**Background**

Outpatient clinics are short of staff for routine blood draws. They want a floor-standing robotic blood draw machine: a seated adult puts one arm in, and the machine takes blood from the elbow vein, fills and mixes a tube and covers the puncture without a nurse. About 100 will be built a year.

**Goals**

- Uses sterile winged sets (21G, 25 mm needle) and 13 x 75 mm vacuum tubes with 16 mm caps; 20 patients between refills, one tube each.
- Arms up to 120 mm thick; grip to elbow crease 230 to 320 mm.
- Needle tip within 1 mm of the chosen point; puncture takes up to 5 N.
- Pressure on the upper arm 30 to 110 mmHg, for arms 70 to 120 mm thick.
- On a stop, motion towards the patient ends within 0.1 s, the needle is out and the patient is free within 2 s.

**Constraints**

- At most 1,000 mm wide, 1,350 deep, 1,700 high and 250 kg; rolls between rooms.
- Knee room at least 580 mm wide, 550 high and 200 deep.
- No powered part presses an arm with more than 160 N (ISO/TS 15066, forearm).
- Whatever the hand holds bears 250 N, the arm's support 150 N, and the covers above the arm opening a 250 N lean.
- 230 V, 50 Hz, 900 W; electrical safety to IEC 60601-1.
- Indoors, wiped with disinfectant, never hosed; spilt blood must stay out of the electrics.
- Works cost under €35,000 each; tooling for all parts under €60,000 in total.

The maker is a small medical equipment builder with its own assembly, machining and sheet-metal shop. Regional suppliers offer casting, moulding, extrusion, plastics forming, printing, turning, welding, coating and electronics.

The designer's answer:

**Where the needle has to go**

The forearm decides the layout. If the hand always closes on a handle at one known place, the elbow crease lies 230 to 320 mm in front of it. The head must also fetch each needle, calibrate it and throw it away, so it visits stations on both sides of the arm. That sets the travel: 340 mm across, 150 along the arm and 90 in height. With the handle home, 470 mm behind the port, the tip reaches 185 mm from the grip at one end of Y. At the other end it reaches 335 mm drawn back and about 380 with the needle out.

A small six-axis arm could do this, but I expect it to take near half of the €35,000, and its elbow would sweep through the space that tubes and feeders need. I stack three linear axes on two beams behind the hand and above it, then yaw, pitch and insertion. The yaw axis passes through the ready tip, and the camera rides on the yaw link, so the needle stays put in the picture while the arm seems to turn.

**Pushing hard enough, but not on the patient**

X, Y, Z and the tube transfer share one module: aluminium bed, 15 mm rail, 12 mm ball screw and closed-loop NEMA 17 motor. One design in three lengths saves drawings, fixtures and spares. With a lead of 20 mm the level axes push 0.9 x 2π x 200 N mm / 20 = 56 N at speed. About 8 kg moves in X, so 1 m/s² takes 8 N. At standstill the motor gives twice the torque and 113 N, under the 160 N limit. A lead of 10 would stall at 226 N and fail.

Z carries some 27 N of weight all the time, so I give it a finer lead of 5 and a brake, and then it could press with 450 N. I could trust a force sensor and software, but prefer gravity. The head only rests on the Z carriage and can rise 40 mm on its own rail. An arm below feels the head's weight, some 21 N, and a switch stops the robot as the head lifts.

With Y fully forward the overhung part, about 5.5 kg some 290 mm ahead of the front beam, gives 15.6 N m. With the rails 160 mm apart, the rear one holds down 98 N and the front one carries 152 N, little for a 15 mm runner. The beams are 40 x 40 x 2 steel tube. With 160 N at mid-span the front one sags 0.03 to 0.12 mm, depending on how stiff its welded ends are.

Insertion uses a NEMA 8 motor on a 2 mm lead: 2π x 10 N mm / 2 x 0.5 = 15.7 N, three times the puncture force. A load cell between nut and slide feels the vein wall give. The needle line lies 55 mm below the pitch axis, so 15.7 N asks 0.86 N m. The pitch motor gives 25 mN m x 100 x 0.6 = 1.5 N m through a backlash-free gearbox. Yaw, mixer and piercer use the same joint.

**Short strokes on air**

Seven moves are short and need a known force: upper-arm band, plaster press, tube lift and four grippers. Motors would need seven more drive channels. Small air cylinders on one valve island cost less, and a regulator limits their force. The band is a flat tube 25 mm wide over a nylon strap. Some patients are allergic to latex, so the tube is silicone. Two 6 mm bores at 4.5 bar, less 0.5 for the seals, pull 22.6 N, or 11.3 N a leg. On an arm of 35 mm radius that is 11.3 / (35 x 25) N/mm², or 97 mmHg. On a 120 mm arm with stiff seals it falls to 42.

**Tubes**

Twenty patients ask for twenty tubes. A ring of 100 mm radius takes 24, and its acetal magazine lifts off with all of them. A gripper carries a tube to the mixer, which holds it upright for filling and then inverts it. The piercer swings a quarter turn and pushes the stopper needle down with 1.5 N m / 0.119 m = 12.6 N. An acetal stop under the tube takes that push and catches spills.

**The arm's place and the knees below it**

The port's foam lining leaves 136 mm for a 120 mm arm. Behind it lie an acetal cradle with a silicone pad, under paper that is renewed each time, and a handle on a rail. A magnet of 600 N holds the handle home against a 250 N pull. Two acetal guards fence the forearm off from chute and piercer.

Knees need the space where front legs would stand. I set the front posts well back and carry the deck forward on two bearers. With 150 N on the cradle about 325 mm ahead of the cross rail, each bearer sees 24 N m, or 7 MPa. Outriggers inside the cabinet's legs put the front castors 613 mm ahead of the rear pair. The deck is 10 mm aluminium, about 18 kg where steel that thick would be 53. Lipped grommets keep a shallow spill from running down its cable holes into the electrical bay below.

**Making a hundred a year**

Injection tools for covers 1.4 m tall would use up the €60,000 several times over. The curved covers are vacuum-formed from 4 mm flame-retardant ABS, then routed and painted, which asks for draft and open shapes. The two pods are small and deep and are laser-sintered. Sheet parts are laser-cut and bent without tools. Ten stands on the deck are sawn from one size of bar, 40 x 20 mm. Milling is left to the linear modules, the wrist, the gripper parts, the 20 mm plate under the cradle and a few acetal blocks. The frame is welded first, and the pads under both X beds are then faced in one set-up, because welded tube is not straight enough for a pair of rails.

**Stopping, power and cables**

A stop acts on the drives by wire, past the computer. The axes stand in 30 ms, 3 mm at 100 mm/s. The band and plaster press go back, and the needle withdraws 50 mm at 40 mm/s in 1.25 s. Only at 1.5 s is motor power cut, and then the handle magnet and hood locks let go. Cutting power at once would leave the needle in the arm.

An isolation transformer feeds the 24 V supply and the compressor. The peak is 22.7 A x 24 V = 545 W plus 200 W, which leaves 155 W for losses. A battery finishes the draw if the mains fails. The gantry's cables run in two chains, one for X and one for Y.

**Assembly and service**

Frame, floor and deck come first, then tube handling, port, feeders and arm rest. The gantry modules and wrist are built on a bench, then stacked in place: X and Y from above, Z and the wrist from the front. Electrics and cables follow, then the covers. Each side panel comes off with fourteen screws and bares an opening of 390 x 1,150 mm. Tubes leave by the upper rear door, and the sharps bin by the door in the knee recess.

**Check**

- Size: met. 905 wide, 1,198 deep over the wing's tip, about 1,500 high, against 1,000, 1,350 and 1,700.
- Mass: about 200 kg, an estimate; to be weighed. It rolls on four castors.
- Knee room: met. 639 wide, 607 high and 226 deep at the tightest places, the depth taken at the door's lock; 580, 550 and 200 are asked.
- Arm thickness and forearm length: met. 128 mm between the arm guards for an arm of 120, and the drawn-back tip reaches 185 to 335 mm from the grip, where creases lie at 230 to 320.
- Arm pressure: met by calculation, 42 to 97 mmHg within the 30 to 110 allowed. One air setting serves all arms, so the thinnest arms get about 1.7 times the pressure of the thickest.
- 160 N: met by calculation. Level axes 113 N, head about 21 N. A steep needle uses up part of the head's free rise: at 45 degrees I estimate 13 mm is left. The switch may take 8 mm to see the head lift and Z needs 1.2 mm to stop, 9.2 mm in all.
- Stop: met by calculation for axes, needle and magnet, 30 ms against 0.1 s and 1.5 s against 2. For the band and plaster press it isn't shown: the time their hoses take to vent has to be worked out and measured, and if they don't reverse within 0.1 s their cylinders need quick-exhaust valves.
- Puncture force: met, 15.7 N against 5.
- Tip within 1 mm: to be tested, with the camera calibrated at its pocket, and also with 150 N on the cradle, since the deck under its stands gives too.
- Refill: met, 24 tubes and 24 needle sets for 20 patients.
- Handle, 250 N: the magnet's rating of 600 N covers it and the return spring's 10 N, 600 / 260 = 2.3 times; to be tested. A magnet of 300 N would leave only 1.15 times, on ideal steel, and if the magnet lets go the arm slides with the needle in it. The foot's 5 mm stainless steel is thin for so strong a magnet, so its tail carries the maker's own keeper plate, 8 mm thick, for which the 600 N are rated. Cradle, 150 N: met by calculation, 7 MPa in the bearers and, with the load on the cradle's front end, about 7 MPa in the 20 mm plate under it. A plate of 10 mm would sag by up to 3 mm there, and a patient who leans during the puncture could so shift the arm by more than the tip's 1 mm; at 20 mm the sag is 3 / 2³ = 0.4 mm.
- Lean of 250 N: about 2.5 mm at the hood's ribs by hand calculation; to be tested.
- Power: 745 W before losses; 900 W to be confirmed by measurement.
- IEC 60601-1 and spill protection: to be tested. First the deck's 168 mm slot for the band's yoke needs a raised lip, because leads run below it; the lip isn't in the model yet.
- Cost: not costed. Formed covers, shared modules and air cylinders serve it. Parts and assembly have still to be priced against the €35,000, and all moulds and tools against the €60,000.

Two other weak spots remain. The X cable chain has only about 10 mm to spare at the end of travel. With Y fully forward and yaw at its limit, the hood's bar pushes the pitch motor's lead about 5 mm aside. Both stay open: the chain must be run to both ends on the first machine, and the lead needs a clip that keeps it clear of the bar.

design.py (build123d, millimetres) builds the pieces and their assembly, and ends with product, the parts list, where each made piece names the folder of its shop programs. Part 1 of 6:

FILE: design.py
"""Venous blood collection robot: cabinet, needle positioner, feeders and electrics."""

import math
from collections import defaultdict
from contextlib import contextmanager
from functools import cache

from build123d import *


# ---------------------------------------------------------------- sizes of the covers
WIDTH, SKIRT_Z = 905, 40
WALL, PANEL_T, CHEEK_T, POD_WALL = 4, 3, 2.5, 2.5  # shells, blue panels, cheek plates and pods
BOND = 0.15  # glue line at the covers' trimmed edges, and how far the inserts stand proud under the panels
BAY_X, SHELL_DEPTH = 337, 109.5
SEAM_X = BAY_X + CHEEK_T + 2 * BOND
SIDE_X = SEAM_X + SHELL_DEPTH  # flat of the side shells
SHUT_LINE = 3

# Ribs of a side shell, all round: rim y, z; edge of the flat y, z; per cent of the way that stays level; height of the rim's wall
REAR_RIBS = [
    (150, 1490, 170, 1446, 85, 72), (380, 1501, 380, 1462, 85, 82), (510, 1500, 495, 1465, 85, 84),
    (578, 1497, 550, 1458, 85, 84), (599, 1445, 571, 1415, 80, 88), (598, 1370, 569, 1350, 75, 92),
    (598, 1200, 569, 1200, 75, 92), (598, 700, 569, 700, 75, 92), (598, 200, 569, 200, 75, 92),
    (598, -40, 569, -40, 75, 92), (598, -150, 555, -100, 70, 85), (250, -160, 300, -110, 70, 70), (-120, -150, 60, -100, 70, 70),
]
RIGHT_RIBS = [
    (-160, -40, 25, -40, 68, 70), (-200, 70, -25, 70, 68, 70), (-240, 190, -78, 190, 66, 66), (-278, 345, -116, 345, 62, 60),
    (-303, 500, -146, 490, 60, 56), (-311, 585, -158, 580, 58, 54), (-320, 635, -164, 640, 56, 48), (-348, 690, -167, 680, 52, 34),
    (-400, 715, -167, 710, 48, 20), (-437, 752, -162, 745, 46, 13), (-444, 820, -150, 805, 46, 12), (-438, 930, -126, 905, 46, 12),
    (-405, 1077, -92, 1040, 46, 12), (-366, 1215, -58, 1160, 46, 12), (-330, 1305, -28, 1260, 48, 12), (-265, 1380, -4, 1335, 54, 18),
    (-165, 1444, 20, 1395, 66, 38), (-30, 1476, 65, 1430, 80, 60), *REAR_RIBS,
]
LEFT_RIBS = [
    (-160, -40, -70, -40, 92, 88), (-200, 70, -110, 70, 92, 88), (-240, 190, -150, 195, 92, 88), (-278, 345, -190, 355, 92, 88),
    (-303, 500, -215, 510, 92, 88), (-311, 585, -225, 610, 92, 88), (-318, 640, -245, 685, 92, 88), (-355, 682, -310, 745, 90, 84),
    (-430, 682, -410, 765, 80, 55), (-510, 682, -490, 745, 70, 26), (-566, 686, -546, 722, 60, 12), (-597, 740, -577, 750, 55, 8),
    (-603, 820, -583, 820, 52, 9), (-588, 930, -568, 927, 52, 9), (-554, 1050, -533, 1044, 55, 9), (-523, 1155, -494, 1146, 68, 10),
    (-494, 1230, -445, 1210, 75, 12), (-450, 1292, -360, 1245, 70, 11), (-370, 1348, -260, 1275, 60, 13), (-280, 1384, -140, 1305, 56, 20),
    (-170, 1428, -20, 1375, 62, 36), (-30, 1474, 60, 1430, 80, 60), *REAR_RIBS,
]
# The wing's cover closes the left shell on a plane that splays outward and leans back
WING_ROOT, WING_SPLAY, WING_LEAN, WING_CROWN = (-SEAM_X, -335, 840), 0.375, 0.16, 10
TIP_R = 18  # the least rounding of the shell's edge, at the wing's tip
WING_RIBS = [  # rim y, z; edge of the flat y, z
    (-365, 682, -400, 692), (-430, 682, -440, 692), (-510, 682, -508, 692), (-566, 686, -559, 695), (-597, 740, -587, 743),
    (-602, 820, -591, 820), (-586, 930, -568, 927), (-554, 1050, -515, 1042), (-523, 1155, -478, 1142), (-494, 1230, -455, 1205),
    (-450, 1292, -420, 1255), (-370, 1348, -365, 1300), (-280, 1384, -325, 1335), (-246, 1396, -298, 1345), (-254, 1345, -305, 1300),
    (-277, 1200, -325, 1190), (-317, 950, -360, 950), (-349, 750, -388, 760), (-360, 684, -394, 700),
]
WING = Plane(WING_ROOT, x_dir=(WING_SPLAY, 1, 0), z_dir=(1, -WING_SPLAY, WING_SPLAY * WING_LEAN))
CHEEK_INSIDE = [(-135, 0), (-262, 500), (-275, 700), (-285, 1000), (-255, 1250), (-150, 1380), (100, 1430), (572, 1440), (572, 0)]

PANEL_CORNERS = [(-54, 98, 85), (-129, 420, 1400), (-170, 700, 600), (-84, 1060, 2000), (28, 1420, 90), (280, 1453, 1400), (572, 1460, 85), (572, 98, 85)]  # y, z, radius
PANEL_SCREWS = [(24, 1350), (112, 1419), (306, 1441), (496, 1446), (-71, 1055), (-146, 730), (-114, 432), (-54, 170), (22, 110), (260, 110), (484, 110), (561, 480), (561, 783), (561, 1086)]
HATCH_CORNERS = [(110, 180, 40), (110, 1330, 40), (500, 1330, 40), (500, 180, 40)]  # service opening behind each panel
SHELL_SCREW_Z, SHELL_GAP, SHELL_PLAY, WASHER_T = (250, 700, 1280), 4, 3.5, 1.5  # the shells stand off the posts and can shift so far each way

PORT_Y, PORT_Z, PORT_TILT = -345, 1009, 7.5
RING_D, RING_BORE, RING_H, PORT_BORE, SLEEVE_L = 240, 160, 9, 138, 20
PORT = Pos(0, PORT_Y, PORT_Z) * Rot(90 - PORT_TILT, 0, 0)  # z points at the patient, y up the fascia
# Fascia, hood and roof are one surface: y, z at its edges and its crown in the middle
BONNET = [
    (-320, 630, 0), (-335, 690, 0), (-346, 760, 0), (-360, 815, 0),
    *[(PORT_Y + (z - PORT_Z) * math.tan(math.radians(PORT_TILT)), z, 0) for z in (850, 875, 940, 1010, 1080, 1140, 1175)],
    (-311, 1255, 2), (-279, 1325, 7), (-228, 1388, 10), (-150, 1436, 14), (-50, 1461, 14), (100, 1475, 12), (300, 1488, 9),
    (450, 1492, 7), (530, 1492, 5), (572, 1478, 0), (595, 1440, 0), (600, 1400, 0),
]
HOOD_Z, HOOD_Y, FASCIA_Z, COLLAR_R, COLLAR_BLEND = 925, 130, 754, 128, 55
HOOD_SLOPE = 50  # the hood and its window are formed along this angle from the vertical
HOOD = Plane((0, -130, 1200), x_dir=(1, 0, 0), z_dir=(0, -math.sin(math.radians(HOOD_SLOPE)), math.cos(math.radians(HOOD_SLOPE))))
WINDOW_CORNERS, WINDOW_R = [(226, -238, 1378), (250, -70, 1458)], 22  # right half: x, y, z

APRON_Y, RECESS_Y, RECESS_X = -345, -116, 324
LEG_LINE = [(-168, -10), (-275, 345), (-312, 600)]  # y, z of the legs' front edge
CEILING_Z, CEILING_DROP = 662, 0.24
DOOR_W, DOOR_Z, HINGE_GAP, RECESS_HINGE_L, REAR_HINGE_L = 596, (318, 593), 2.25, 240, 420
DOOR_H = DOOR_Z[1] - DOOR_Z[0]
LOCK_D, LOCK_FLATS, LOCK_L, LOCK_INSET, LOCK_SQUARE, CAM_T = 19, 16, 16, 26, 6, 2  # 19 mm cam locks
CAM_Z = -LOCK_L - 0.03
READER_AT, READER_SIZE, READER_SLIT, READER_SLIT_Y = (-153, 699), (74, 27), (62, 10), 2.5
BUTTON_HOLE = 22.2  # 22 mm panel buttons
POD_X, POD_SHOULDER, POD_RISE, POD_R = 196, 769, 0.84, 95
POD_ROWS = [(-440, 700, 348, 8), (-439, 700, 348, 4), (-436, 700, 348, 1), (-432, 700, 349, 0), (-380, 691, 382, 0), (-364, 685, 390, 0), (-353, 677, 396, 0), (APRON_Y, 666, 400, 0)]  # y, underside z, outer x, inset
POD_BUTTON, POD_LEAD, POD_HOLE, POD_HOLE_D = (278, POD_ROWS[0][0], 775), (240, 725), (250, -428, 690), 8.5
DISPLAY_TOP, DISPLAY_SLOPE = (-373, -473, 841), 49  # middle of the glass's upper edge
GLASS_L, GLASS_H, GLASS_SHEAR, GLASS_T = 218, 131, 27, 2
DISPLAY_FRONT_Y, DISPLAY_BASE_Z, DISPLAY_INNER_X, DISPLAY_REACH = -589, 684, -226, 102
WING_BUTTON = (-398, DISPLAY_FRONT_Y, 756)
DISPLAY = Pos(DISPLAY_TOP) * Rot(0, 0, 90 - math.degrees(math.atan(WING_SPLAY))) * Rot(DISPLAY_SLOPE, 0, 0) * Pos(GLASS_SHEAR / 2, -GLASS_H / 2)
SCREEN_SIZE = (165, 100)  # 7 inch panel; it comes out forward with its glass
TUBE, POST_Y = 40, (60, 550)  # welded frame
WING_OPENING = [(-235, -125, 12), (-90, -125, 12), (-90, -30, 12), (-235, -30, 12)]  # lets the leads into the display pod
HOOD_X, HOOD_REAR_Z, ROOF_Y, LINER_TOP = BAY_X - 1.5, (1476, 1488), (HOOD_Y + 10, 578), 890
FASCIA_CORNERS = [(-BAY_X, -146, 0), (-228, -253, 30), (POD_X - 1, -253, 0), (POD_X - 1, -237, 30), (BAY_X, -117, 0)]  # in the port's plane
LINER_NOTCH = [(-345, 900, 0), (-345, 866, 0), (-229, FASCIA_Z - 2, 30), (POD_X + 1, FASCIA_Z - 2, 4), (POD_X + 1, 764, 0), (345, 890, 0), (345, 900, 0)]
DOOR_T, REAR_DOOR, REAR_DOOR_Z, REAR_TOP = 1.5, (460, 560), (500, 1070), 1466
REAR_SWING, STRAP_W, STRAP_T, STRAP_HOLES = 100, 20, 1.5, 24  # a check strap across its top edge holds each rear door off the cheek
RECESS_LOCK, REAR_LOCK = Pos(DOOR_H / 2 - LOCK_INSET, DOOR_W / 2), Pos(70, REAR_DOOR[1] - LOCK_INSET) * Rot(0, 0, 90)  # key locks on the doors, the cam along x
RIB, RIB_WALL, RECESS_RIB_L, RECESS_RIB_X, REAR_RIB_L, REAR_RIB_X = 15, 1.5, 550, 80, 415, 170  # square tubes that stiffen the doors
FAN_X, SOCKET_Z, INLET_X, ISOLATOR_X, DATA_X = 230, 195, -70, -5, 60
REAR_SOCKETS = {"Mains inlet": INLET_X, "Battery isolator": ISOLATOR_X, "Data sockets": DATA_X}
HOOD_PIVOT, HOOD_ARM_X, HOOD_SWING = (196, 1440), 290, 50
HOOD_ARM_T, HOOD_RIB, HOOD_RIB_SCREWS, HOOD_BAR_V = 12, (10, 40), (-210, -160, -110), 160  # a rib runs down from each arm, and a bar joins the two above the port
HOOD_RIB_X = HOOD_ARM_X + (HOOD_ARM_T + HOOD_RIB[0]) / 2
SILL_T, SILL_TAPE, SILL_LAP, SILL_X, SILL_Z, SILL_STAND_AT = 3, 1, 20, BAY_X - 5, 890, (292, -325)  # the sill is taped behind the fascia and laps under the hood's edge
HOOD_LOCK_X, HOOD_LOCK_V, HOOD_LOCK_HOLES, ARMATURE_AT = 245, -76, 24, 30  # the locks' screws in the port's plane, and their armatures above these
EJECTOR_AT, EJECTOR_L, EJECTOR_STROKE, LEDGE_T = (BAY_X - 12, -340, 960), 55, 25, 10
LINER_TIES, LINER_TIE_L = (-245, 245), 70  # x of the brackets that carry the knee liner, and from pad to screw

X, Y, Z = Vector(1, 0, 0), Vector(0, 1, 0), Vector(0, 0, 1)
PITCH = {2: 0.4, 3: 0.5, 4: 0.7, 5: 0.8, 6: 1, 8: 1, 19: 1, 22: 1}  # ISO metric; from M8 they are fine
CLEAR = {2: 2.4, 3: 3.4, 4: 4.5, 5: 5.5, 6: 6.6}
CLINCH_HOLE, RIVET_HOLE, RIVET_HEAD = {3: 4.2, 4: 5.4}, 6.2, 0.4  # clinch nuts, and M4 rivet nuts with a thin sunk head
LEAD_IN, PIN_PRESS, HEAD_SINK = 0.5, 0.01, 4.4  # chamfers; how tight a dowel pin sits; counterbore of an M4 cap screw

POST_X, POST_Z = SIDE_X - WALL - SHELL_GAP - TUBE / 2, (90, 1400)
DECK_Z, DECK_T, FLOOR_T, GANTRY_Z, GANTRY_PAD_T = 800, 10, 4, 1204, 6
FLOOR_Z = POST_Z[0] + TUBE + FLOOR_T
LEVELS = (POST_Z[0] + TUBE / 2, DECK_Z - DECK_T - TUBE / 2, GANTRY_Z - GANTRY_PAD_T - TUBE / 2, POST_Z[1] - TUBE / 2)  # middles of the rails
CROSS_L, SIDE_L, REAR_PANEL_Y = 2 * POST_X - TUBE, POST_Y[1] - POST_Y[0] - TUBE, POST_Y[1] + TUBE / 2
RAIL_TOP_X, RAIL_BACK_X = (-385, -70, 385), (-315, 0, 315)
BEARER_X, BEARER_L, BEARER_SCREW_Y = 290, 350, -290
FRONT_CASTOR, REAR_CASTOR, CASTOR_H, CASTOR_HOLES, OUTRIGGER_L = (376, -100), (380, 513), 82, 58, 180  # a wheel sweeps R 49, and the nearest cover is 58 away
DECK_CORNERS = [(398, 565, 5), (398, -205, 20), (322, -262, 20), (322, -337, 10), (200, -337, 6), (190, -349, 6)]  # right half; the tongue backs the fascia
RISERS, RISER_D = {"gantry": (50, 330), "tubes": (-150, 195), "paper": (-205, 10), "port": (-150, -286), "plasters": (240, -15), "speaker": (240, -228)}, 44  # cable holes in the deck
PASSAGE_AT, PASSAGE_D, CLIP_R, RISER_LIP = (-180, 552), 60, 21, 6  # the lip keeps spills out of the electrical bay
CHAIN_AT, CHAIN_TRAY_Z, CHAIN_TRAY_T, CHAIN_CLIP_X = (10, 480), 1020, 4, -28  # fixed end of the x cable chain
CHAIN_BEND_X = -130  # its bend, which rolls half of the carriage's travel each way

# Linear module: x along the travel from the idle end, z up from the bed
BED_W, BED_T, BLOCK_W, BLOCK_H, BLOCK_T, SCREW_Z, SADDLE_Z, SADDLE_L = 60, 10, 44, 58, 16, 37, 60, 50
RUNNER_L, RUNNER_H, RUNNER_HOLES, RAIL_W, RAIL_PITCH = 59, 16, 25, 15, 40  # MGN15H
BUMPER_L, BUMPER_AT, HOME_L, INDEX_L, FOOT_Y = 12, (12.5, 10), 35, 50, 18
HOME_AT, SWITCH_GAP = (-14, 22.5), 1.5  # the home switch looks over the runner at the saddle's face; its gap with the axis on the bumper
HOME_FACE = BUMPER_L + (RUNNER_L - SADDLE_L) / 2 - SWITCH_GAP
MOTOR_FACE, MOTOR_PLATE_T = 59, 10  # from the drive block's inner face
SADDLE_HOLES, SADDLE_SINK, CAP_HOLES, CAP_T = (40, 32), 39.5, 28, 3
BALL_NUT_D, BALL_NUT_T, BALL_NUT_HOLES = 24, 10, 32  # flanged nut of a 12 mm ball screw: body, flange, bolt circle
SEAT_608, JOURNAL_608 = 21.99, 8.005  # N7; k5
LEVEL_LEAD, UPRIGHT_LEAD = 20, 5  # a stalled level axis pushes with 113 N, under the 160 N that ISO/TS 15066 allows on a forearm
NEMA8, NEMA17, NEMA23 = (16, 15), (31, 22), (47.1, 38.1)  # bolt square, pilot
START = BLOCK_T + BUMPER_L + RUNNER_L / 2  # the saddle's middle at the idle end
X_RANGE, Y_RANGE, Z_RANGE, TRANSFER_RANGE = (-170, 170), (-40, 110), (-80, 10), (-240, 100)
LONG, MIDDLE, SHORT = (r[1] - r[0] for r in (X_RANGE, Y_RANGE, Z_RANGE))
BEAM_Y, Y_BED_Y, Z_BED = (240, 400), 190, (50, 1100)
STAND_BAR, STAND_HOLES, LONG_FEET = (40, 20), 25, (47.5, 347.5)
REACH_T, REACH_HOLES = 12, (210, 229)
# The head only rests on the Z carriage: it rises on a rail of its own, so its weight is all that it can put on an arm
FLOAT, FLOAT_T, FLOAT_AT = 40, 10, 22  # travel; plate; the runner's middle above the saddle's
FLOAT_FOOT, WRIST_FOOT_T = 31, 8.5  # the wrist arm's foot below the runner's middle
FLOAT_RAIL = (FLOAT - 2 * BUMPER_L + 3, FLOAT_AT - FLOAT_FOOT + 1)  # the travel that its length would give between bumpers, and its start
FLOAT_SWITCH = (FLOAT_AT - FLOAT_FOOT + 4, -28, FLOAT_T + RUNNER_H + WRIST_FOOT_T / 2)  # it faces the lowest 8 of that foot
FLOAT_BUMPER = (FLOAT_AT + RUNNER_L / 2 + FLOAT + 4, BUMPER_AT[0], FLOAT_T)

# Wrist
TIP, NEEDLE_AT, NEEDLE_PITCH = (0, -170, 1080), (-95, -55), 20  # the tip when ready, and seen from the pitch axis
PITCH_AT = Vector(TIP) - Vector(0, *NEEDLE_AT).rotate(Axis.X, NEEDLE_PITCH)
HOUSING_W, HOUSING_L, HOUSING_FOOT, HOUSING_HOLES, FOOT_Z, FLANGE_Z, FLANGE_R = 36, 30, 28, 20, 19, 9, 9
PRELOAD_T, WIDTH_6801, SPACER_L, CLIP_GROOVE, SPINDLE_END = 1, 5, 13, 1.15, -28  # a wave spring preloads two bearings across a spacer
CLIP_Z, SET_SCREW_Z = -PRELOAD_T - 2 * WIDTH_6801 - SPACER_L, -PRELOAD_T - WIDTH_6801 - SPACER_L / 2
HANGER_H, YAW_LINK_T, PITCH_FLANGE_X = 50, 8, -14
YAW_LINK_Z = PITCH_AT.Z + HOUSING_FOOT + HANGER_H
YAW_Z = YAW_LINK_Z + YAW_LINK_T + FLANGE_Z
HANGER_AT = (PITCH_FLANGE_X - FLANGE_Z - FOOT_Z, PITCH_AT.Y - TIP[1])
WRIST_ROOT = (Z_BED[0] - SADDLE_Z - FLOAT_T - RUNNER_H, Z_BED[1] + START - Z_RANGE[0] + FLOAT_AT)
CAMERA_HOLES, NOZZLE_AT, LASER_AT = 40, (0, -42), (55, 0)
LIGHT_D, LIGHT_BORE, LIGHT_DROP, LIGHT_HOLE_R, BOARD_T = 70, 32, 50, 29, 1.6
INSERTION, SLIDE_Y, LEAD_AT, WALL_Y = 50, 10, (24, -31), 38
SMALL_RAIL_Y, SMALL_RUNNER_L = range(-55, 21, 15), 22.5  # MGN7C
GRIPPER_L, GRIPPER_HOLES, FINGER_HOLES, JAW_STROKE, GRIP_Z = 36, (16, 22), (41, 47), 3, 62
MOUNT_Z, MOUNT_Y = 9, 9  # the gripper's back above its mount's face, and its middle beside the mount's axis
SQUEEZE, FINGER_X = 0.3, 4.9  # the stroke that each finger has left when it holds a needle; a shut finger's outer face
WINGS_T, NEEDLE_HUB_D, SEAT_X, SEAT_T, SEAT_LIP = 1.6, 4, 4.8, 4, 1.2
SEAT_VEE = NEEDLE_HUB_D / math.sqrt(2) - SEAT_LIP  # depth of the 90 degree groove that takes the hub
CELL_T, CELL_HOLES, LEAD_NUT_HOLES = 4, 16, 14
CUP_X, CUP_BLOCK_H, PRESS_DROP, BRACKET_T = 85, 20, 16, 4  # the plaster's cup beside the needle; its cylinder's screws under the yaw housing's

# Stations on the deck
STORE_AT, STORE_R, STORE_TUBES, STORE_BELT = (-260, 400), 100, 24, 160
GUARD_HOLES = [(STORE_BELT / 2, y, 0) for y in (-46, 46)]
DISC_T, MAGAZINE_T, MAGAZINE_FLOOR, INDEX_R = 4, 30, 3, 60
MAGAZINE_PINS = [tuple(Vector(84, 0).rotate(Axis.Z, angle)) for angle in (7.5, 172.5)]  # uneven, so that the magazine fits one way only
TUBE_Z, CAP_Z, CAP_TOP = DECK_Z + HOUSING_L + FLANGE_Z + DISC_T + MAGAZINE_FLOOR, 73, 82  # a standing tube's bottom; its cap's middle and top above that
TRANSFER_X, MIXER_Y, MIXER_SWEEP, END_PLAY = -330, -37, 44, 0.4  # the tube's bottom sweeps furthest, so the cap clears the stop under it
TRANSFER_Y = STORE_AT[1] - STORE_R - MOUNT_Y - LONG - START
MIXER_Z, MIXER_X = TUBE_Z + MIXER_SWEEP, STORE_AT[0] + GRIP_Z + MOUNT_Z + FLANGE_Z
TUBE_STOP_HOLES, LEVEL_X, LEVEL_HOLES = 44, -294, 36
# The piercer takes the twin needle from the needle clamp, and a quarter turn drives it down into the upright tube
PIERCE_R, PIERCE_OFFSET, PIERCE_REACH, TWIN_GRIP_Z, PIERCER_JAW_T = 119, 26, 29, 56, 5
PIERCE_AT = (STORE_AT[0] + PIERCE_R, MIXER_Y + PIERCE_REACH + FLANGE_Z, TUBE_Z + CAP_TOP + 12 - PIERCE_OFFSET)
TWIN_HUB, TWIN_NOSE, TWIN_STEM, TWIN_SLANT, TWIN_WINGS = (-12, 8), 3, (4, 0, -9), 45, 24  # its hub's ends and the seat of its sheath; root and slant of its stem, and the wings along it
LONG_STROKE, TOURNIQUET_STROKE = 50, 100
# With 0.5 to 1.5 bar lost to its seals each leg of the band pulls 11.3 to 8.5 N: 97 to 73, 75 to 57 and 57 to 42 mmHg on arms 70, 90 and 120 thick
TOURNIQUET_BAR, PRESS_BAR = 4.5, 3
CYLINDER_T, CYLINDER_HOLE_Z, CYLINDER_SINK = 17, 6, 4.4
CYLINDERS = {"Long": (10, LONG_STROKE), "Press": (6, LONG_STROKE), "Tourniquet": (6, TOURNIQUET_STROKE)}  # bore, stroke
CYLINDER_W, CYLINDER_FACE, ROD_D, ROD_PITCH = {10: 46, 6: 37}, {10: 64, 6: 58}, {10: 6, 6: 4}, {10: 30, 6: 16}  # by bore
SMALL_PORTS, STROKE_SENSOR_AT = [(x, CYLINDER_T / 2, z) for x, z in ((8, 20), (-8, 28))], (0, CYLINDER_T / 2, 42)
LIFT_Z = TUBE_Z + CAP_Z + GRIP_Z + MOUNT_Z + CYLINDER_FACE[10] + 2 * LONG_STROKE
TRANSFER_Z = LIFT_Z - CYLINDER_HOLE_Z - 5 - SADDLE_Z
ARM_BED_Z, ARM_BED_W, ARM_STAND_Y, CRADLE_Y, CRADLE_R, CRADLE_AXIS, CRADLE_W, CRADLE_H = 925, 80, (-50, 195), (-245, -30), 70, 85, 114, 36
ARM_BED_T = 20  # half as thick, it would sag 3 under an arm that leans on the cradle's front end
NOSE_W, NOSE_Y = 56, -285  # the cradle's nose carries the arm between the legs of the tourniquet
ARM_GUARD_X, ARM_GUARD_Y, ARM_GUARD_T, ARM_GUARD_H, ARM_GUARD_R, ARM_GUARD_HOLES = 70, (-68, 44), 12, 95, 5, 70  # they fence the forearm off from chute and piercer
HANDLE_Y, HANDLE_D, HANDLE_STOP_H, HANDLE_STOP_HOLES, HANDLE_FOOT_T = 35, 28, 15, 12, 5  # at home it is 470 from the port, and the needle reaches 185 to 380 from it
SPRING_X, SPRING_Y, SPRING_DROP, SPRING_POST_D = -28, (-46, HANDLE_Y + 38), 6, 4  # the handle's return spring hangs between two posts under the arm bed
SPRING_WIRE, SPRING_D, SPRING_COILS, SPRING_FREE, SPRING_L = 0.7, 7, 100, 82, SPRING_Y[1] - SPRING_Y[0] - SPRING_POST_D  # it pulls with 3 N, and 10 at home
HANDLE_RAIL_Y = HANDLE_Y - START + BLOCK_T + 1
HANDLE_STOP_Y = [HANDLE_Y + SHORT / 2 + end * ((SHORT + RUNNER_L + STAND_BAR[1]) / 2 + BUMPER_L) for end in (-1, 1)]
KEEPER_Y, KEEPER_Z, KEEPER_T, MAGNET_D, MAGNET_L = 60, 36, 8, 50, 30  # the keeper on the foot's upturned tail meets a holding magnet at the end of the travel
MAGNET_STAND_Y = HANDLE_Y + SHORT + KEEPER_Y + KEEPER_T + MAGNET_L + STAND_BAR[1] / 2
PAD_T, PAD_L, PAD_ANGLE, PAD_Y = 3, 136, 84, -90  # the pad lies flush in a drained pocket of the cradle, wholly under the paper; its rear end
PAD_POCKET, DRAIN_AT = (PAD_Y - PAD_L - PAD_T / 2, PAD_Y + PAD_T / 2), (0, PAD_Y - PAD_L / 2, 0)
FEED_T, WEB_W, WEB_T, DRUM_D, ROLLER_D, HUB_D, ROLL_D, NEEDLE_ROLL_D = 8, 70, 0.3, 36, 20, 30, 76, 176  # the needle roll holds 24 sets on a core of 76
FEED_REEL, FEED_DRUM, FEED_ROLLER_X, TABLE_X, TABLE_Z, FEED_SENSOR = (320, 100), (190, 100), 300, (140, 280), 230, (250, 237)
AXLE_L = 60  # the heads lie inside rolls and rollers, so that the needle roll passes between these and the transfer stand
NOSE_ROLLER_X = TABLE_X[0] - ROLLER_D / 2 - 2  # the needle belt leaves its table over a roller, so that the sheaths stay on it
PAPER_X, PAPER_Z, PAPER_W, PAPER_ROLL_D, PAPER_PIN_L = 90, 50, 150, 64, 24
PAPER_REEL, PAPER_DRUM = (PAPER_X, PAPER_Z), (-PAPER_X, PAPER_Z)
DOG_Z, DOG_PIN_R, PAPER_SPINDLE_Z, PAPER_START, PAPER_STAND_Z, PAPER_STAND_HOLES, JOURNAL_D = (3.5, 11), 9, 11.5, 13, 170, 22, 8  # out from the paper plate
NEEDLE_FEED_Y, PLASTER_FEED_Y, PAPER_FEED_Y, FEED_FEET, PAPER_FEET = -222, -60, -70, (165, 340), (-60, 60)
SET_X, SET_Y, SET_PITCH, SET_SPAN, SHEATH_L = -150, NEEDLE_FEED_Y + 39, 70, 44, 27  # needle sets on the belt: hub of the first twin needle; to the next set; to its own vein needle
GAUGE_AT, GAUGE_Z = (165, -200), 998
CHUTE_AT, CHUTE_D, CHUTE_Z, CHUTE_HOLES = (122, -12), 76, (552, 955), 96  # its mouth lies behind an arm guard, and lower than the cradle's rim
SCANNER_AT, SPEAKER_AT, TRAY_Y, TRAY_SIZE, BOTTLE_AT = (-95, 300), (200, -290), (-155, 45), (106, 160), (-140, -20)
STAND_W, STAND_T, RING_HOLE_R, BOSS_AT, BAND_R = 62, 4, 80, 76, 71  # port stand: depth behind the fascia, sheet
BAND_W, BAND_SHIFT, BAND_STRAP = 25, 7, (0.8, 20)  # the tourniquet's width, its middle behind the cylinder's, and the strap in it
STAND_V = (DECK_Z + 2 * STAND_T - PORT_Z + (STAND_W - STAND_T) * math.sin(math.radians(PORT_TILT))) / math.cos(math.radians(PORT_TILT))
STAND_AT = PORT * Pos(0, STAND_V, -STAND_W - STAND_T)
STAND_FEET, TOURNIQUET_V = (176, 14), -77
GUSSET_X, GUSSET_T, GUSSET_HEEL, GUSSET_TOP, GUSSET_FEET, GUSSET_SCREWS = 115, 10, -250, 88, (-294, -258), (-150, -40, 74)  # y of its heel and feet; its top and screws up the stand
GRID_X, GRID_HOLES, GRID_H, GRID_L = 96, 60, 120, 130  # the light grid across the middle of the port: its place, screws, guarded height and case
BAND_END = TOURNIQUET_V - CYLINDER_FACE[6] - TOURNIQUET_STROKE
STAND_FOOT_Y = (STAND_AT * Pos(0, 0, 2 * STAND_T)).position.Y - STAND_FEET[1]

# Electrics: x and z on the electrical plate, or x and y on the floor, then the pitch of the screws
PLATE_Y, PLATE_T, SHELF_Z, SHELF_HOLES = POST_Y[0] + TUBE / 2, 2, 327, (-150, 0, 150)
SHELF_SIZE, NEST_T, BIN_W, BIN_Y, BIN_H, BOTTLE_D = (500, 182), 6, 220, (-80, 80), 220, 90
SHELF_SCREW_Z = SHELF_Z - 2 * PLATE_T - 14
ON_PLATE = {"Stepper drive": ([(-270, 650), (-90, 650), (90, 650)], 150), "Servo drive": ([(270, 650)], 150), "Computer": ([(240, 460)], 220), "Valve island": ([(-240, 460)], 170),
            "Power supply": ([(-200, 225)], 235), "Safety relay": ([(60, 225)], 150)}
ON_FLOOR = {"Transformer": ([(-230, 420)], 170), "Battery": ([(10, 400)], 170), "Compressor": ([(260, 400)], 210), "Vacuum pump": ([(260, 220)], 110),
            "Air receiver": ([(-240, 205)], 244)}
BOARD_AT, BOARD_SIZE, BOARD_HOLES, PLUG_X, PLUG_Y = (-10, 460), (130, 90), (120, 80), range(-45, 46, 18), 36
EARTH_AT, BONDING_AT, DECK_EARTH_AT, PANEL_EARTH_AT, DOOR_EARTH, LIGHT_PLUG = (-105, 500), (-105, 270), (-350, 480), (440, 1000), 40, (30, -1)
EARTH_Z = {"floor": 180, "rear panel": 245, "recess door": DOOR_Z[0] + DOOR_EARTH, "lower door": REAR_DOOR_Z[0], "deck": 720, "upper door": REAR_DOOR_Z[1]}  # studs on the posts
TERMINALS = {  # the row on each side of a unit: its length, its distance from the middle, its height
    "Stepper drive": (100, 58, 18), "Servo drive": (100, 58, 18), "Computer": (170, 88, 18), "Valve island": (130, 48, 18), "Power supply": (80, 65.5, 18),
    "Safety relay": (112, 30.5, 18), "Battery": (16, 73, 18), "Transformer": (40, 77, 50), "Compressor": (40, 55, 72), "Vacuum pump": (24, 22, 29), "Air receiver": (16, 50, 58),
}
Y_BED_Z = GANTRY_Z + 2 * BED_T + SADDLE_Z
X_CLIP_Y, Y_CLIP, WRIST_CLIP_Y, DECK_CLIP = 400, (27, 68, Y_BED_Z + SADDLE_Z - 7), -85, (50, 385, DECK_Z)
CLIPS = [  # of the gantry's loom: its body, its screw, which way it stands, and from the screw to the loom's ring
    ("frame", DECK_CLIP, Z, Y), ("frame", (CHAIN_AT[0] + CHAIN_CLIP_X, CHAIN_AT[1], CHAIN_TRAY_Z + CHAIN_TRAY_T), Z, -X),
    ("x", (0, CHAIN_AT[1], Y_BED_Z - BED_T), -Z, -X), ("x", (BED_W / 2, X_CLIP_Y, Y_BED_Z - BED_T / 2), X, -Y),
    ("y", Y_CLIP, X, Y), ("head lift", (0, WRIST_CLIP_Y, YAW_Z + FOOT_Z - 9), Z, X),
]


# ---------------------------------------------------------------- features
def grid(xs, ys, zs):
    """All points of the given coordinates; each is one number or several."""
    xs, ys, zs = ((v,) if isinstance(v, (int, float)) else v for v in (xs, ys, zs))
    return [(x, y, z) for x in xs for y in ys for z in zs]


def pair(pitch, middle=0):
    return middle - pitch / 2, middle + pitch / 2


def circle(radius, count, z, start=0):
    return [tuple(Vector(radius, 0, z).rotate(Axis.Z, start + 360 * k / count)) for k in range(count)]


def block(xs, ys, zs, mode=Mode.ADD):
    with Locations((min(xs), min(ys), min(zs))):
        Box(abs(xs[1] - xs[0]), abs(ys[1] - ys[0]), abs(zs[1] - zs[0]), align=Align.MIN, mode=mode)


def boss(d, points, way, length, mode=Mode.ADD):
    with Locations([Plane(p, z_dir=way) for p in points]):
        Cylinder(d / 2, length, align=(Align.CENTER, Align.CENTER, Align.MIN), mode=mode)


def cone(d, points, into, angle):
    with Locations([Plane(p, z_dir=into) for p in points]):
        Cone(d / 2, 0, d / 2 / math.tan(math.radians(angle / 2)), align=(Align.CENTER, Align.CENTER, Align.MIN), mode=Mode.SUBTRACT)


def bore(d, points, into, depth, lead_in=0):
    boss(d, points, into, depth, Mode.SUBTRACT)
    if lead_in:
        with Locations([Plane(p, z_dir=into) for p in points]):
            Cone(d / 2 + lead_in, d / 2, lead_in, align=(Align.CENTER, Align.CENTER, Align.MIN), mode=Mode.SUBTRACT)


def tapped(m, points, into, depth):
    """Blind threads; the tap drill goes three pitches deeper."""
    core, deep = m - PITCH[m], depth + 3 * PITCH[m]
    bore(m, points, into, depth)
    bore(core, points, into, deep)
    cone(core, [Vector(p) + into * deep for p in points], into, 118)


def countersunk(m, points, into, depth):
    bore(CLEAR[m], points, into, depth, lead_in=(2.24 * m - CLEAR[m]) / 2)


def counterbored(m, points, into, depth, head):
    bore(CLEAR[m], points, into, depth)
    bore({2: 4.4, 3: 6.5, 4: 8.5}[m], points, into, head)


def thread(d, points, into, depth, male=False):
    """The threads of a bought part, as its data sheet lists them."""
    return [{"male": male, "d": d, "pitch": PITCH[d], "from": list(p), "to": list(Vector(p) + into * depth)} for p in points]


def threaded(piece):
    for t in THREADS[piece]:
        way = Vector(t["to"]) - Vector(t["from"])
        boss(t["d"], [tuple(t["from"])], way, way.length, Mode.ADD if t["male"] else Mode.SUBTRACT)


def pierced(face, *holes):
    """A flat with holes; each is a diameter and its places."""
    with BuildSketch(mode=Mode.PRIVATE) as flat:
        add(face)
        for d, points in holes:
            with Locations([p[:2] for p in points]):
                Circle(d / 2, mode=Mode.SUBTRACT)
    return flat.face()


def oblong(xs, ys, near=3, far=3):
    return rounded([(xs[0], ys[0], near), (xs[1], ys[0], near), (xs[1], ys[1], far), (xs[0], ys[1], far)])


def bent(web, flange, t, angle):
    """A sheet whose web lies at y > 0. Its flange, drawn flat at y < 0, folds up on an inside radius of t."""
    box, hinge = flange.bounding_box(), Axis((0, 0, 2 * t), (-1, 0, 0))
    with BuildPart() as sheet:
        extrude(web, amount=t, dir=Z)
        with BuildSketch(Plane.XZ):
            with Locations((box.center().X, t / 2)):
                Rectangle(box.size.X, t)
        revolve(axis=hinge, revolution_arc=angle)
        extrude(flange.rotate(hinge, angle), amount=t, dir=Z.rotate(Axis.X, -angle))
    return sheet.part


def band(wheels, t, closed=False):
    """A belt or web of thickness t that lies on wheels (x, y, radius); it runs clockwise round those of negative radius."""
    def side(shift):
        rims = [(Vector(x, y), r + math.copysign(t / 2, r) + shift) for x, y, r in wheels]
        runs = []
        for (a, ra), (b, rb) in zip(rims, rims[1:] + rims[:closed]):
            out = (b - a).normalized().rotate(Axis.Z, -math.degrees(math.acos((ra - rb) / (b - a).length)))
            runs.append(Edge.make_line(a + out * ra, b + out * rb))
        return runs, [Edge.make_tangent_arc(a @ 1, a % 1, b @ 0) for a, b in zip(runs, runs[1:] + runs[:closed])]

    (runs, arcs), (inner_runs, inner_arcs) = side(t / 2), side(-t / 2)
    if closed:
        return Face(Wire(runs + arcs), [Wire(inner_runs + inner_arcs)])
    ends = [Edge.make_line(runs[0] @ 0, inner_runs[0] @ 0), Edge.make_line(runs[-1] @ 1, inner_runs[-1] @ 1)]
    return Face(Wire(runs + arcs + inner_runs + inner_arcs + ends))


def turned(*profile):
    """Revolves corners (diameter, z) about z."""
    revolve(Face(Wire.make_polygon([(d / 2, 0, z) for d, z in profile])), Axis.Z)


# ---------------------------------------------------------------- sculpted surfaces
def blend(points, u):
    """A point of the cubic B-spline over a ring of control points."""
    i = math.floor(u)
    t = u - i
    weights = ((1 - t) ** 3, 3 * t**3 - 6 * t * t + 4, -3 * t**3 + 3 * t * t + 3 * t + 1, t**3)
    return tuple(sum(w * points[(i + k - 1) % len(points)][c] for k, w in enumerate(weights)) / 6 for c in range(len(points[0])))


def dish_point(ribs, u, t):
    """Round the dish by u, and from its flat (t = 0) to its rim (1). A rib is its edge, shoulder, wall and rim points."""
    rib = blend(ribs, u)
    share = [math.comb(5, k) * t**k * (1 - t) ** (5 - k) for k in range(6)]
    weights = (share[0], share[1] + share[2], share[3] + share[4], share[5])
    return Vector(*(sum(w * rib[3 * k + c] for k, w in enumerate(weights)) for c in range(3)))


def poles(a, b, c, d):
    """Control points of the cubic through four points."""
    return [a, (b * 18 - a * 5 - c * 9 + d * 2) / 6, (c * 18 - d * 5 - b * 9 + a * 2) / 6, d]


def loop(points):
    """A closed wire of cubics, each through four of the points."""
    ring = [Vector(p) for p in (*points, points[0])]
    return Wire([Edge.make_bezier(*poles(*ring[k:k + 4])) for k in range(0, len(points), 3)])


def patches(rows):
    """Cubic faces, each through four by four of the points."""
    faces = []
    for i in range(0, len(rows) - 1, 3):
        for j in range(0, len(rows[0]) - 1, 3):
            across = [poles(*row[j:j + 4]) for row in rows[i:i + 4]]
            faces.append(Face.make_bezier_surface([poles(*column) for column in zip(*across)]))
    return faces


def dish(ribs, inset, bands, filler=0, fade=0, foot=-21):
    """The solid under a dished skin, inset below its show face. Its wall runs on past the rim, down to z = foot."""
    rows = []
    for t in (1.04 * k / (3 * bands) for k in range(3 * bands + 1)):
        row = []
        for u in (k / 3 for k in range(3 * len(ribs))):
            at = dish_point(ribs, u, t)
            normal = (dish_point(ribs, u + 1e-4, t) - at).cross(dish_point(ribs, u, t + 1e-4) - at).normalized()
            if not rows and not row:
                outward = math.copysign(1, normal.Z)
            row.append(at - (normal * outward if t else Vector(0, 0, 1)) * (inset + filler * (min(8 * t, 1) - fade * t**12)))
        rows.append([*row, row[0]])
    skirt = [(p, (Vector(p.X - q.X, p.Y - q.Y).normalized() * 0.08 - Vector(0, 0, 1)) * (p.Z - foot)) for p, q in zip(rows[-1], rows[-2])]
    rows += [[p + drop * (k / 3) for p, drop in skirt] for k in (1, 2, 3)]
    return Solid(Shell([Face(loop(rows[0][:-1])), Face(loop(rows[-1][:-1])), *patches(rows)]))


def wing_x(y, z):
    return WING_ROOT[0] + WING_SPLAY * (y - WING_ROOT[1] - WING_LEAN * (z - WING_ROOT[2]))


def side_plane(hand):
    """Where a side shell's rim lies: hand is 1 on the right and -1 on the left."""
    return Plane((hand * SEAM_X, 0, 0), x_dir=(0, hand, 0), z_dir=(hand, 0, 0))


def side_ribs(hand):
    ribs = []
    for y1, z1, y0, z0, level, wall in RIGHT_RIBS if hand > 0 else LEFT_RIBS:
        edge = Vector(hand * y0, z0, SHELL_DEPTH)
        rim = Vector(hand * y1, z1, min(max(-wing_x(y1, z1) - SEAM_X, 0), SHELL_DEPTH - TIP_R) if hand < 0 else 0)
        out = Vector(rim.X - edge.X, rim.Y - edge.Y)
        draft = out.normalized() * wall * 0.05
        ribs.append((*edge, *(edge + (out - draft) * (level / 100)), *(rim - draft + Vector(0, 0, wall)), *rim))
    return ribs


@cache
def side_body(hand, inset, filler=0, fade=0):
    """filler: how much lower the curved rim is formed, to be filled and sanded before painting; it thins by fade at the edge."""
    return dish(side_ribs(hand), inset, 8, filler, fade)


@cache
def wing_body(inset, bands=2):
    ribs = []
    for y1, z1, y0, z0 in WING_RIBS:
        rim, edge = (WING.to_local_coords(Vector(wing_x(y, z), y, z)) for y, z in ((y1, z1), (y0, z0)))
        out, crown = rim - edge, Vector(0, 0, WING_CROWN)
        ribs.append((*(edge + crown), *(edge + out * 0.4 + crown), *(edge + out * 0.8 + crown * 0.45), *rim))
    return dish(ribs, inset, bands)


@cache
def bonnet_body(inset):
    """The solid under fascia, hood and roof."""
    sections = []
    for x in (-360, 0, 360):
        line = [(x, y, z + crown * (1 - (x / BAY_X) ** 2)) for y, z, crown in BONNET]
        turns, points = [k / 3 for k in range(3, 3 * len(line) - 5)], []
        for u in turns:
            at = Vector(blend(line, u))
            way = (Vector(blend(line, u + 1e-4)) - at).normalized()
            points.append(at + Vector(0, way.Z, -way.Y) * inset)
        corner = Vector(x, points[-1].Y, points[0].Z)
        sections.append(Wire([Edge.make_spline(points, parameters=turns), Edge.make_line(points[-1], corner), Edge.make_line(corner, points[0])]))
    return Solid.make_loft(sections)


def rounded(corners):
    """A face through corners (x, y, radius)."""
    with BuildSketch(mode=Mode.PRIVATE) as outline:
        with BuildLine():
            Polyline([c[:2] for c in corners], close=True)
        make_face()
        for x, y, radius in corners:
            if radius:
                fillet(outline.vertices().sort_by_distance((x, y))[0], radius)
    face = outline.face()
    return face if face.normal_at().Z > 0 else -face


# ---------------------------------------------------------------- covers
def handed(hand, points):
    return [(hand * p[0], *p[1:]) for p in points]


def side_shell(hand):
    flat = Plane.XY.offset(SHELL_DEPTH)
    with BuildPart() as shell:
        add(side_body(hand, 0))
        split(bisect_by=Plane.XY)
        split(bisect_by=Plane((0, SKIRT_Z, 0), z_dir=(0, 1, 0)))
        if hand < 0:
            split(bisect_by=Plane(side_plane(hand).location.inverse() * WING.location), keep=Keep.BOTTOM)
        add(side_body(hand, WALL), mode=Mode.SUBTRACT)
        with BuildSketch(flat):
            add(rounded(handed(hand, HATCH_CORNERS)))
        extrude(amount=2 * WALL, both=True, mode=Mode.SUBTRACT)
        with Locations(flat), Locations(handed(hand, PANEL_SCREWS)):
            Hole(2, 2 * WALL)  # for M3 heat-set inserts
    return shell.part


def make_right_shell():
    return side_shell(1)


def make_left_shell():
    return side_shell(-1)


def side_panel(hand):
    with BuildPart() as panel:
        with BuildSketch():
            add(rounded(handed(hand, PANEL_CORNERS)))
        extrude(amount=PANEL_T)
        with Locations([(hand * y, z, PANEL_T) for y, z in PANEL_SCREWS]):
            CounterSinkHole(1.7, 3.36, counter_sink_angle=90)
    return panel.part


def make_right_panel():
    return side_panel(1)


def make_left_panel():
    return side_panel(-1)


def cheek_plate(hand):
    """The inward flange of a side shell; the middle covers butt against it."""
    ribs = side_ribs(hand)
    with BuildPart() as plate:
        with BuildSketch():
            add(Face(loop([blend(ribs, k / 3)[9:11] for k in range(3 * len(ribs))])))
            add(rounded([(hand * y, z, 10) for y, z in CHEEK_INSIDE]), mode=Mode.SUBTRACT)
            with Locations((0, SKIRT_Z)):
                Rectangle(2000, 400, align=(Align.CENTER, Align.MAX), mode=Mode.SUBTRACT)
            if hand < 0:
                root = [(-WING_ROOT[1] - WING_LEAN * (z - WING_ROOT[2]) - 0.8, z, 0) for z in (600, 1500)]
                add(rounded([*root, (700, 1500, 0), (700, 600, 0)]), mode=Mode.SUBTRACT)
        extrude(amount=CHEEK_T, dir=(0, 0, -1))
    return plate.part


def make_right_cheek():
    return cheek_plate(1)


def make_left_cheek():
    return cheek_plate(-1)


def make_wing_cover():
    with BuildPart() as cover:
        add(wing_body(0))
        split(bisect_by=Plane.XY)
        add(wing_body(WALL), mode=Mode.SUBTRACT)
        with BuildSketch():
            add(rounded(WING_OPENING))
        extrude(amount=2 * WING_CROWN, mode=Mode.SUBTRACT)
    return cover.part


def collar_outline(gap, corners):
    """In the port's plane: what lies under the hood's seam, with the collar round the port, closed by corners."""
    r, blend_r = COLLAR_R + gap, COLLAR_BLEND - gap
    seam = (HOOD_Z - PORT_Z) / math.cos(math.radians(PORT_TILT)) - SHUT_LINE / 2 + gap
    with BuildSketch(mode=Mode.PRIVATE) as outline:
        add(rounded([(corners[-1][0], seam, 0), (r, seam, blend_r), (r, 0, 0), (-r, 0, 0), (-r, seam, blend_r), (corners[0][0], seam, 0), *corners]))
        Circle(r)
    return outline.face()


def fascia_outline():
    return collar_outline(0, FASCIA_CORNERS)


def make_fascia():
    with BuildPart() as fascia:
        add(PORT.inverse() * bonnet_body(0))
        extrude(fascia_outline(), amount=60, both=True, mode=Mode.INTERSECT)
        add(PORT.inverse() * bonnet_body(WALL), mode=Mode.SUBTRACT)
        Hole(RING_BORE / 2 + 0.1)
    return fascia.part

def hood_outline():
    """Seen along the hood's pull."""
    notch = PORT * collar_outline(SHUT_LINE, [(-400, -400, 0), (400, -400, 0)])
    rear, crown = (HOOD.to_local_coords(Vector(0, HOOD_Y, z)).Y for z in HOOD_REAR_Z)
    with BuildPart(mode=Mode.PRIVATE) as prism:
        extrude(HOOD.location.inverse() * notch, amount=600, dir=(0, 0, 1), both=True)
    with BuildSketch(mode=Mode.PRIVATE) as outline:
        with BuildLine():
            Polyline((-HOOD_X, rear), (-HOOD_X, -400), (HOOD_X, -400), (HOOD_X, rear))
            ThreePointArc((HOOD_X, rear), (0, crown), (-HOOD_X, rear))
        make_face()
        add(prism.part.intersect(Face.make_rect(1000, 2000)).faces(), mode=Mode.SUBTRACT)
    return outline.face()


def window_outline(gap):
    (x0, y0, _), (x1, y1, _) = (HOOD.to_local_coords(Vector(c)) for c in WINDOW_CORNERS)
    half = [(x0 + gap, y0 - gap, WINDOW_R + gap), (x1 + gap, y1 + gap, WINDOW_R + gap)]
    return rounded([*half, *handed(-1, half[::-1])])


def make_hood():
    with BuildPart() as hood:
        add(HOOD.location.inverse() * bonnet_body(0))
        extrude(Pos(0, 0, -40) * hood_outline(), amount=300, dir=(0, 0, 1), mode=Mode.INTERSECT)
        add(HOOD.location.inverse() * bonnet_body(WALL), mode=Mode.SUBTRACT)
        extrude(window_outline(0.15), amount=300, mode=Mode.SUBTRACT)
    return hood.part


def make_hood_window():
    with BuildPart() as window:
        add(HOOD.location.inverse() * bonnet_body(0))
        extrude(window_outline(0), amount=300, mode=Mode.INTERSECT)
        add(HOOD.location.inverse() * bonnet_body(WALL), mode=Mode.SUBTRACT)
    return window.part


def make_roof():
    with BuildPart() as roof:
        add(bonnet_body(0))
        with Locations((0, ROOF_Y[0], 1400)):
            Box(2 * BAY_X, ROOF_Y[1] - ROOF_Y[0], 200, align=(Align.CENTER, Align.MIN, Align.MIN), mode=Mode.INTERSECT)
        add(bonnet_body(WALL), mode=Mode.SUBTRACT)
    return roof.part


def make_roof_ledge():
    """Bonded flat on a cheek, with x to the rear; the roof lies on it"""
    under = [(y, z - WALL - 0.15) for y, z, _ in (blend(BONNET, u / 4) for u in range(66, 77))]
    with BuildPart() as ledge:
        with BuildSketch():
            with BuildLine():
                Spline(under)
                Polyline(under[0], (under[0][0], 1450), (under[-1][0], 1450), under[-1])
            make_face()
        extrude(amount=LEDGE_T / 2, both=True)
    return ledge.part


def liner_bracket_flats():
    slot = Pos(0, LINER_TIE_L - 2 * PLATE_T) * oblong(pair(CLEAR[4]), pair(10), 2, 2)
    return (oblong(pair(40), (0, LINER_TIE_L + 8), 0, 4) - slot).face(), oblong(pair(40), (0, -45), 0, 4), PLATE_T, 90


def make_liner_bracket():
    """Its pad is bonded behind the knee liner; the slot takes up the frame's scatter"""
    return bent(*liner_bracket_flats())


SHELL_TIE_L = SHELL_GAP + TUBE / 2 - BOND - 2 * PLATE_T  # from a shell bracket's bend to its screw


def shell_bracket_flats():
    return pierced(oblong(pair(60), (0, SHELL_TIE_L + 14), 0, 4), (4 + 2 * SHELL_PLAY, [(0, SHELL_TIE_L)])), oblong(pair(60), (0, -24), 0, 4), PLATE_T, 90


def make_shell_bracket():
    """Its pad is bonded inside a side shell. Its leg slides under a nylon washer, which takes up the frame's scatter and the shell's growth"""
    return bent(*shell_bracket_flats())


@cache
def knee_body(inset):
    """All that lies behind the apron, the legs' edges and the knee recess."""
    with BuildLine(mode=Mode.PRIVATE) as front:
        leg = ThreePointArc(LEG_LINE)
        cove = JernArc(leg @ 1, leg % 1, 70, 30)
        lean = math.atan2(-(cove % 1).X, (cove % 1).Y)
        run = ((cove @ 1).X - APRON_Y - 30 * (1 - math.cos(lean))) / math.sin(lean)
        slope = Line(cove @ 1, cove @ 1 + (cove % 1) * run)
        brow = JernArc(slope @ 1, slope % 1, 30, -math.degrees(lean))
        Polyline(brow @ 1, (APRON_Y, 930), (0, 930), (0, LEG_LINE[0][1]), LEG_LINE[0])
    with BuildPart(mode=Mode.PRIVATE) as recess:
        for y in (APRON_Y - 30, RECESS_Y + inset):
            half = RECESS_X + inset - 0.02 * (y - APRON_Y)
            top = CEILING_Z - CEILING_DROP * (y - APRON_Y) + inset * math.hypot(1, CEILING_DROP)
            with BuildSketch(Plane.XZ.offset(-y)):
                Polygon((-half, -100), (half, -100), (half, top), (-half, top), align=None)
        loft(ruled=True)
        fillet([e for e in recess.edges() if e.center().Z > 500 and abs(e.center().X) > 100], 55 + inset)
        fillet([e for e in recess.faces().sort_by(Axis.Y)[-1].edges() if e.center().Z > 0], 14 + inset)
    with BuildPart(mode=Mode.PRIVATE) as body:
        with BuildSketch(Plane.YZ):
            make_face(front.edges())
            if inset:
                offset(amount=-inset)
        extrude(amount=BAY_X + 25, both=True)
        add(recess.part, mode=Mode.SUBTRACT)
        fillet([e for e in body.edges(Select.NEW) if e.center().Z > SKIRT_Z], 10 - inset)
    return body.part


def door_outline(length, reach, opening=False):
    """A door, or its opening, with the hinge's axis along x."""
    gap, start = (SHUT_LINE / 2, -HINGE_GAP) if opening else (0, HINGE_GAP)
    half = [(length / 2 + gap, start, 10), (length / 2 + gap, reach + gap, 10 + gap)]
    return rounded([*half, *handed(-1, half[::-1])])


def liner_cuts():
    """The notch for the fascia, the door's opening and the reader's window, in x and z."""
    with BuildSketch(mode=Mode.PRIVATE) as cuts:
        add(rounded(LINER_NOTCH))
        add(Pos(DOOR_W / 2, sum(DOOR_Z) / 2) * Rot(0, 0, 90) * door_outline(DOOR_H, DOOR_W, opening=True))
        with Locations(READER_AT):
            RectangleRounded(READER_SIZE[0] + 0.3, READER_SIZE[1] + 0.3, 3.5)
        with Locations(POD_LEAD):
            Circle(8)  # for the stop button's lead
    return cuts.faces()


def make_knee_liner():
    with BuildPart() as liner:
        add(knee_body(0))
        with Locations((0, -50, SKIRT_Z)):
            Box(2 * BAY_X, 400, LINER_TOP - SKIRT_Z, align=(Align.CENTER, Align.MAX, Align.MIN), mode=Mode.INTERSECT)
        add(knee_body(WALL), mode=Mode.SUBTRACT)
        with BuildSketch(Plane.XZ):
            add(liner_cuts())
        extrude(amount=400, mode=Mode.SUBTRACT)
    return liner.part


def pod_section(bottom, outer, inset):
    shoulder = POD_SHOULDER - inset * (math.hypot(1, POD_RISE) - POD_RISE)
    x0, x1 = POD_X + inset, outer - inset
    return rounded([(x0, bottom + inset, 12 - inset), (x1, bottom + inset, POD_R - inset), (x1, shoulder + POD_RISE * (x1 - x0), 0), (x0, shoulder, 30 - inset)])


def make_button_pod():
    front = POD_ROWS[0][0]
    with BuildPart() as pod:
        loft([Plane.XZ.offset(-y) * pod_section(*row) for y, *row in POD_ROWS], ruled=True)
        split(bisect_by=Plane.YZ.offset(BAY_X), keep=Keep.BOTTOM)
        loft([Plane.XZ.offset(-y) * pod_section(z, x, POD_WALL) for y, z, x in ((front + POD_WALL, 701, 346), (APRON_Y + 1, 686, 400))], mode=Mode.SUBTRACT)
        with Locations(Plane(POD_BUTTON, z_dir=(0, -1, 0))):
            Hole(BUTTON_HOLE / 2, 2 * WALL)
        bore(POD_HOLE_D, [POD_HOLE], Z, 20)
    return pod.part


def glass_outline(gap):
    x, y, s = GLASS_L / 2 + gap, GLASS_H / 2 + gap, GLASS_SHEAR / 2
    return rounded([(-x + s, -y, 7), (x + s, -y, 7), (x - s, y, 7), (-x - s, y, 7)])


def display_body(inset, under_glass):
    facet, inward = Plane(DISPLAY), Vector(1, -WING_SPLAY, 0).normalized()
    with BuildPart(mode=Mode.PRIVATE) as body:
        with BuildSketch(Plane.YZ.offset(-520)):
            y, z = DISPLAY_FRONT_Y + inset, DISPLAY_BASE_Z + inset
            Polygon((y, 1200), (y, z + 50), (y + 32, z), (-300, z), (-300, 1200), align=None)
        extrude(amount=520 + DISPLAY_INNER_X - inset)
        split(bisect_by=facet.offset(-under_glass), keep=Keep.BOTTOM)
        split(bisect_by=Plane(Vector(DISPLAY_TOP) + inward * (DISPLAY_REACH - inset), z_dir=inward), keep=Keep.BOTTOM)
        fillet(body.edges(), 9 - inset)
    return body.part


def make_display_pod():
    with BuildPart() as pod:
        add(display_body(0, 0))
        add(display_body(POD_WALL, WALL), mode=Mode.SUBTRACT)
        split(bisect_by=Plane.XZ.offset(-APRON_Y))
        split(bisect_by=WING.offset(WING_CROWN + BOND))
        with BuildSketch(Plane(DISPLAY)):
            add(glass_outline(0.3))
        extrude(amount=-GLASS_T, mode=Mode.SUBTRACT)
        with BuildSketch(Plane(DISPLAY)):
            RectangleRounded(SCREEN_SIZE[0] + 1.5, SCREEN_SIZE[1] + 1.5, 2)
        extrude(amount=-WALL - 1, mode=Mode.SUBTRACT)
        with Locations(Plane(WING_BUTTON, z_dir=(0, -1, 0))):
            Hole(BUTTON_HOLE / 2, 2 * WALL)
    return pod.part


def make_display_glass():
    with BuildPart() as glass:
        extrude(glass_outline(0), amount=GLASS_T)
    return glass.part


def make_reader_window():
    with BuildPart() as window:
        with BuildSketch():
            RectangleRounded(*READER_SIZE, 3.5)
            with Locations((0, READER_SLIT_Y)):
                RectangleRounded(*(size + 2 * BOND for size in READER_SLIT), 1.5 + BOND, mode=Mode.SUBTRACT)
        extrude(amount=WALL)
    return window.part


def make_reader_pane():
    with BuildPart() as pane:
        with BuildSketch():
            RectangleRounded(*READER_SLIT, 1.5)
        extrude(amount=WALL - 1)
    return pane.part


def make_port_ring():
    inner, outer = RING_BORE / 2, RING_D / 2
    with BuildPart() as ring:
        with BuildSketch(Plane.XZ):
            with BuildLine():
                Polyline((inner, 2), (inner, 0), (outer, 0), (outer, 2))
                TangentArc((outer - 14, RING_H), (outer, 2), tangent=(1, 0))
                TangentArc((outer - 16, RING_H), (inner, 2), tangent=(-1, 0))
                Line((outer - 16, RING_H), (outer - 14, RING_H))
            make_face()
        revolve()
    return ring.part


def make_port_sleeve():
    with BuildPart() as sleeve:
        turned((PORT_BORE, -SLEEVE_L), (RING_BORE - 1.1, -SLEEVE_L), (RING_BORE - 0.1, LEAD_IN - SLEEVE_L), (RING_BORE - 0.1, 2), (PORT_BORE, 2))
        fillet(sleeve.edges().filter_by(GeomType.CIRCLE).group_by(Axis.Z)[-1].sort_by(SortBy.RADIUS)[0], 3)
    return sleeve.part


def make_fixing_ring():
    depth = STAND_W - SLEEVE_L - 4
    with BuildPart() as ring:
        turned((PORT_BORE + 10, 0), (172, 0), (172, depth), (PORT_BORE + 3, depth), (PORT_BORE, depth - 1.5), (PORT_BORE, 25), (PORT_BORE + 10, 25))
        tapped(4, circle(RING_HOLE_R, 3, 0, 90), Z, 11)
    return ring.part


def make_port_lining():
    with BuildPart() as lining:
        turned((PORT_BORE - 2, 0), (PORT_BORE + 9.8, 0), (PORT_BORE + 9.8, 25), (PORT_BORE - 2, 25))
    return lining.part


def make_fascia_boss():
    with BuildPart() as post:
        boss(16, [(0, 0, 0)], Z, STAND_W - WALL - 0.1)
        tapped(4, [(0, 0, 0)], Z, 11)
    return post.part


def hood_rib_screws(z):
    return grid(HOOD_RIB_SCREWS, 11, z)


def make_hood_arm():
    """A gooseneck about the hood's pivot, with x to the rear; its pad is bonded under the hood with an elastic glue."""
    with BuildPart() as arm:
        with BuildSketch():
            Circle(98)
            Circle(80, mode=Mode.SUBTRACT)
            Polygon((0, 0), (-200, 110), (-200, -170), align=None, mode=Mode.INTERSECT)
            SlotCenterPoint((-36, -26), (0, 0), 16)
            Circle(17)
            Polygon((-84, 50), (-230, 50), (-230, 6), (-94, -16), align=None)
        extrude(amount=HOOD_ARM_T / 2, both=True)
        under = [(y - HOOD_PIVOT[0], z - HOOD_PIVOT[1] + crown * (1 - ((HOOD_ARM_X + HOOD_ARM_T / 2) / BAY_X) ** 2) - WALL - 0.15) for y, z, crown in (blend(BONNET, u / 4) for u in range(58, 67))]
        with BuildSketch():
            with BuildLine():
                Spline(under)
                Polyline(under[0], (under[0][0], 90), (under[-1][0], 90), under[-1])
            make_face()
        extrude(amount=7, both=True, mode=Mode.SUBTRACT)
        bore(CLEAR[4], grid(pair(18), 0, -HOOD_ARM_T / 2), Z, HOOD_ARM_T)
        bore(4, hood_rib_screws(-HOOD_ARM_T / 2), Z, HOOD_ARM_T)
    return arm.part


def make_hood_rib():
    """About the hood's pivot, with x to the rear; screwed to an arm and bonded under the hood down to its lower edge"""
    share = 1 - ((HOOD_RIB_X + HOOD_RIB[0] / 2) / BAY_X) ** 2
    line = [(y - HOOD_PIVOT[0], z + crown * share - HOOD_PIVOT[1]) for y, z, crown in BONNET]
    skin = [(Vector(blend(line, u)), (Vector(blend(line, u + 1e-4)) - Vector(blend(line, u))).normalized().rotate(Axis.Z, -90)) for u in (k / 4 for k in range(25, 65))]
    outer, inner = ([at + inward * (WALL + BOND + depth) for at, inward in skin] for depth in (0, HOOD_RIB[1]))
    with BuildPart() as rib:
        with BuildSketch():
            with BuildLine():
                Spline(outer)
                Spline(inner)
                Line(outer[0], inner[0])
                Line(outer[-1], inner[-1])
            make_face()
        extrude(amount=HOOD_RIB[0] / 2, both=True)
        bore(CLEAR[5], hood_rib_screws(-HOOD_RIB[0] / 2), Z, HOOD_RIB[0])
    return rib.part
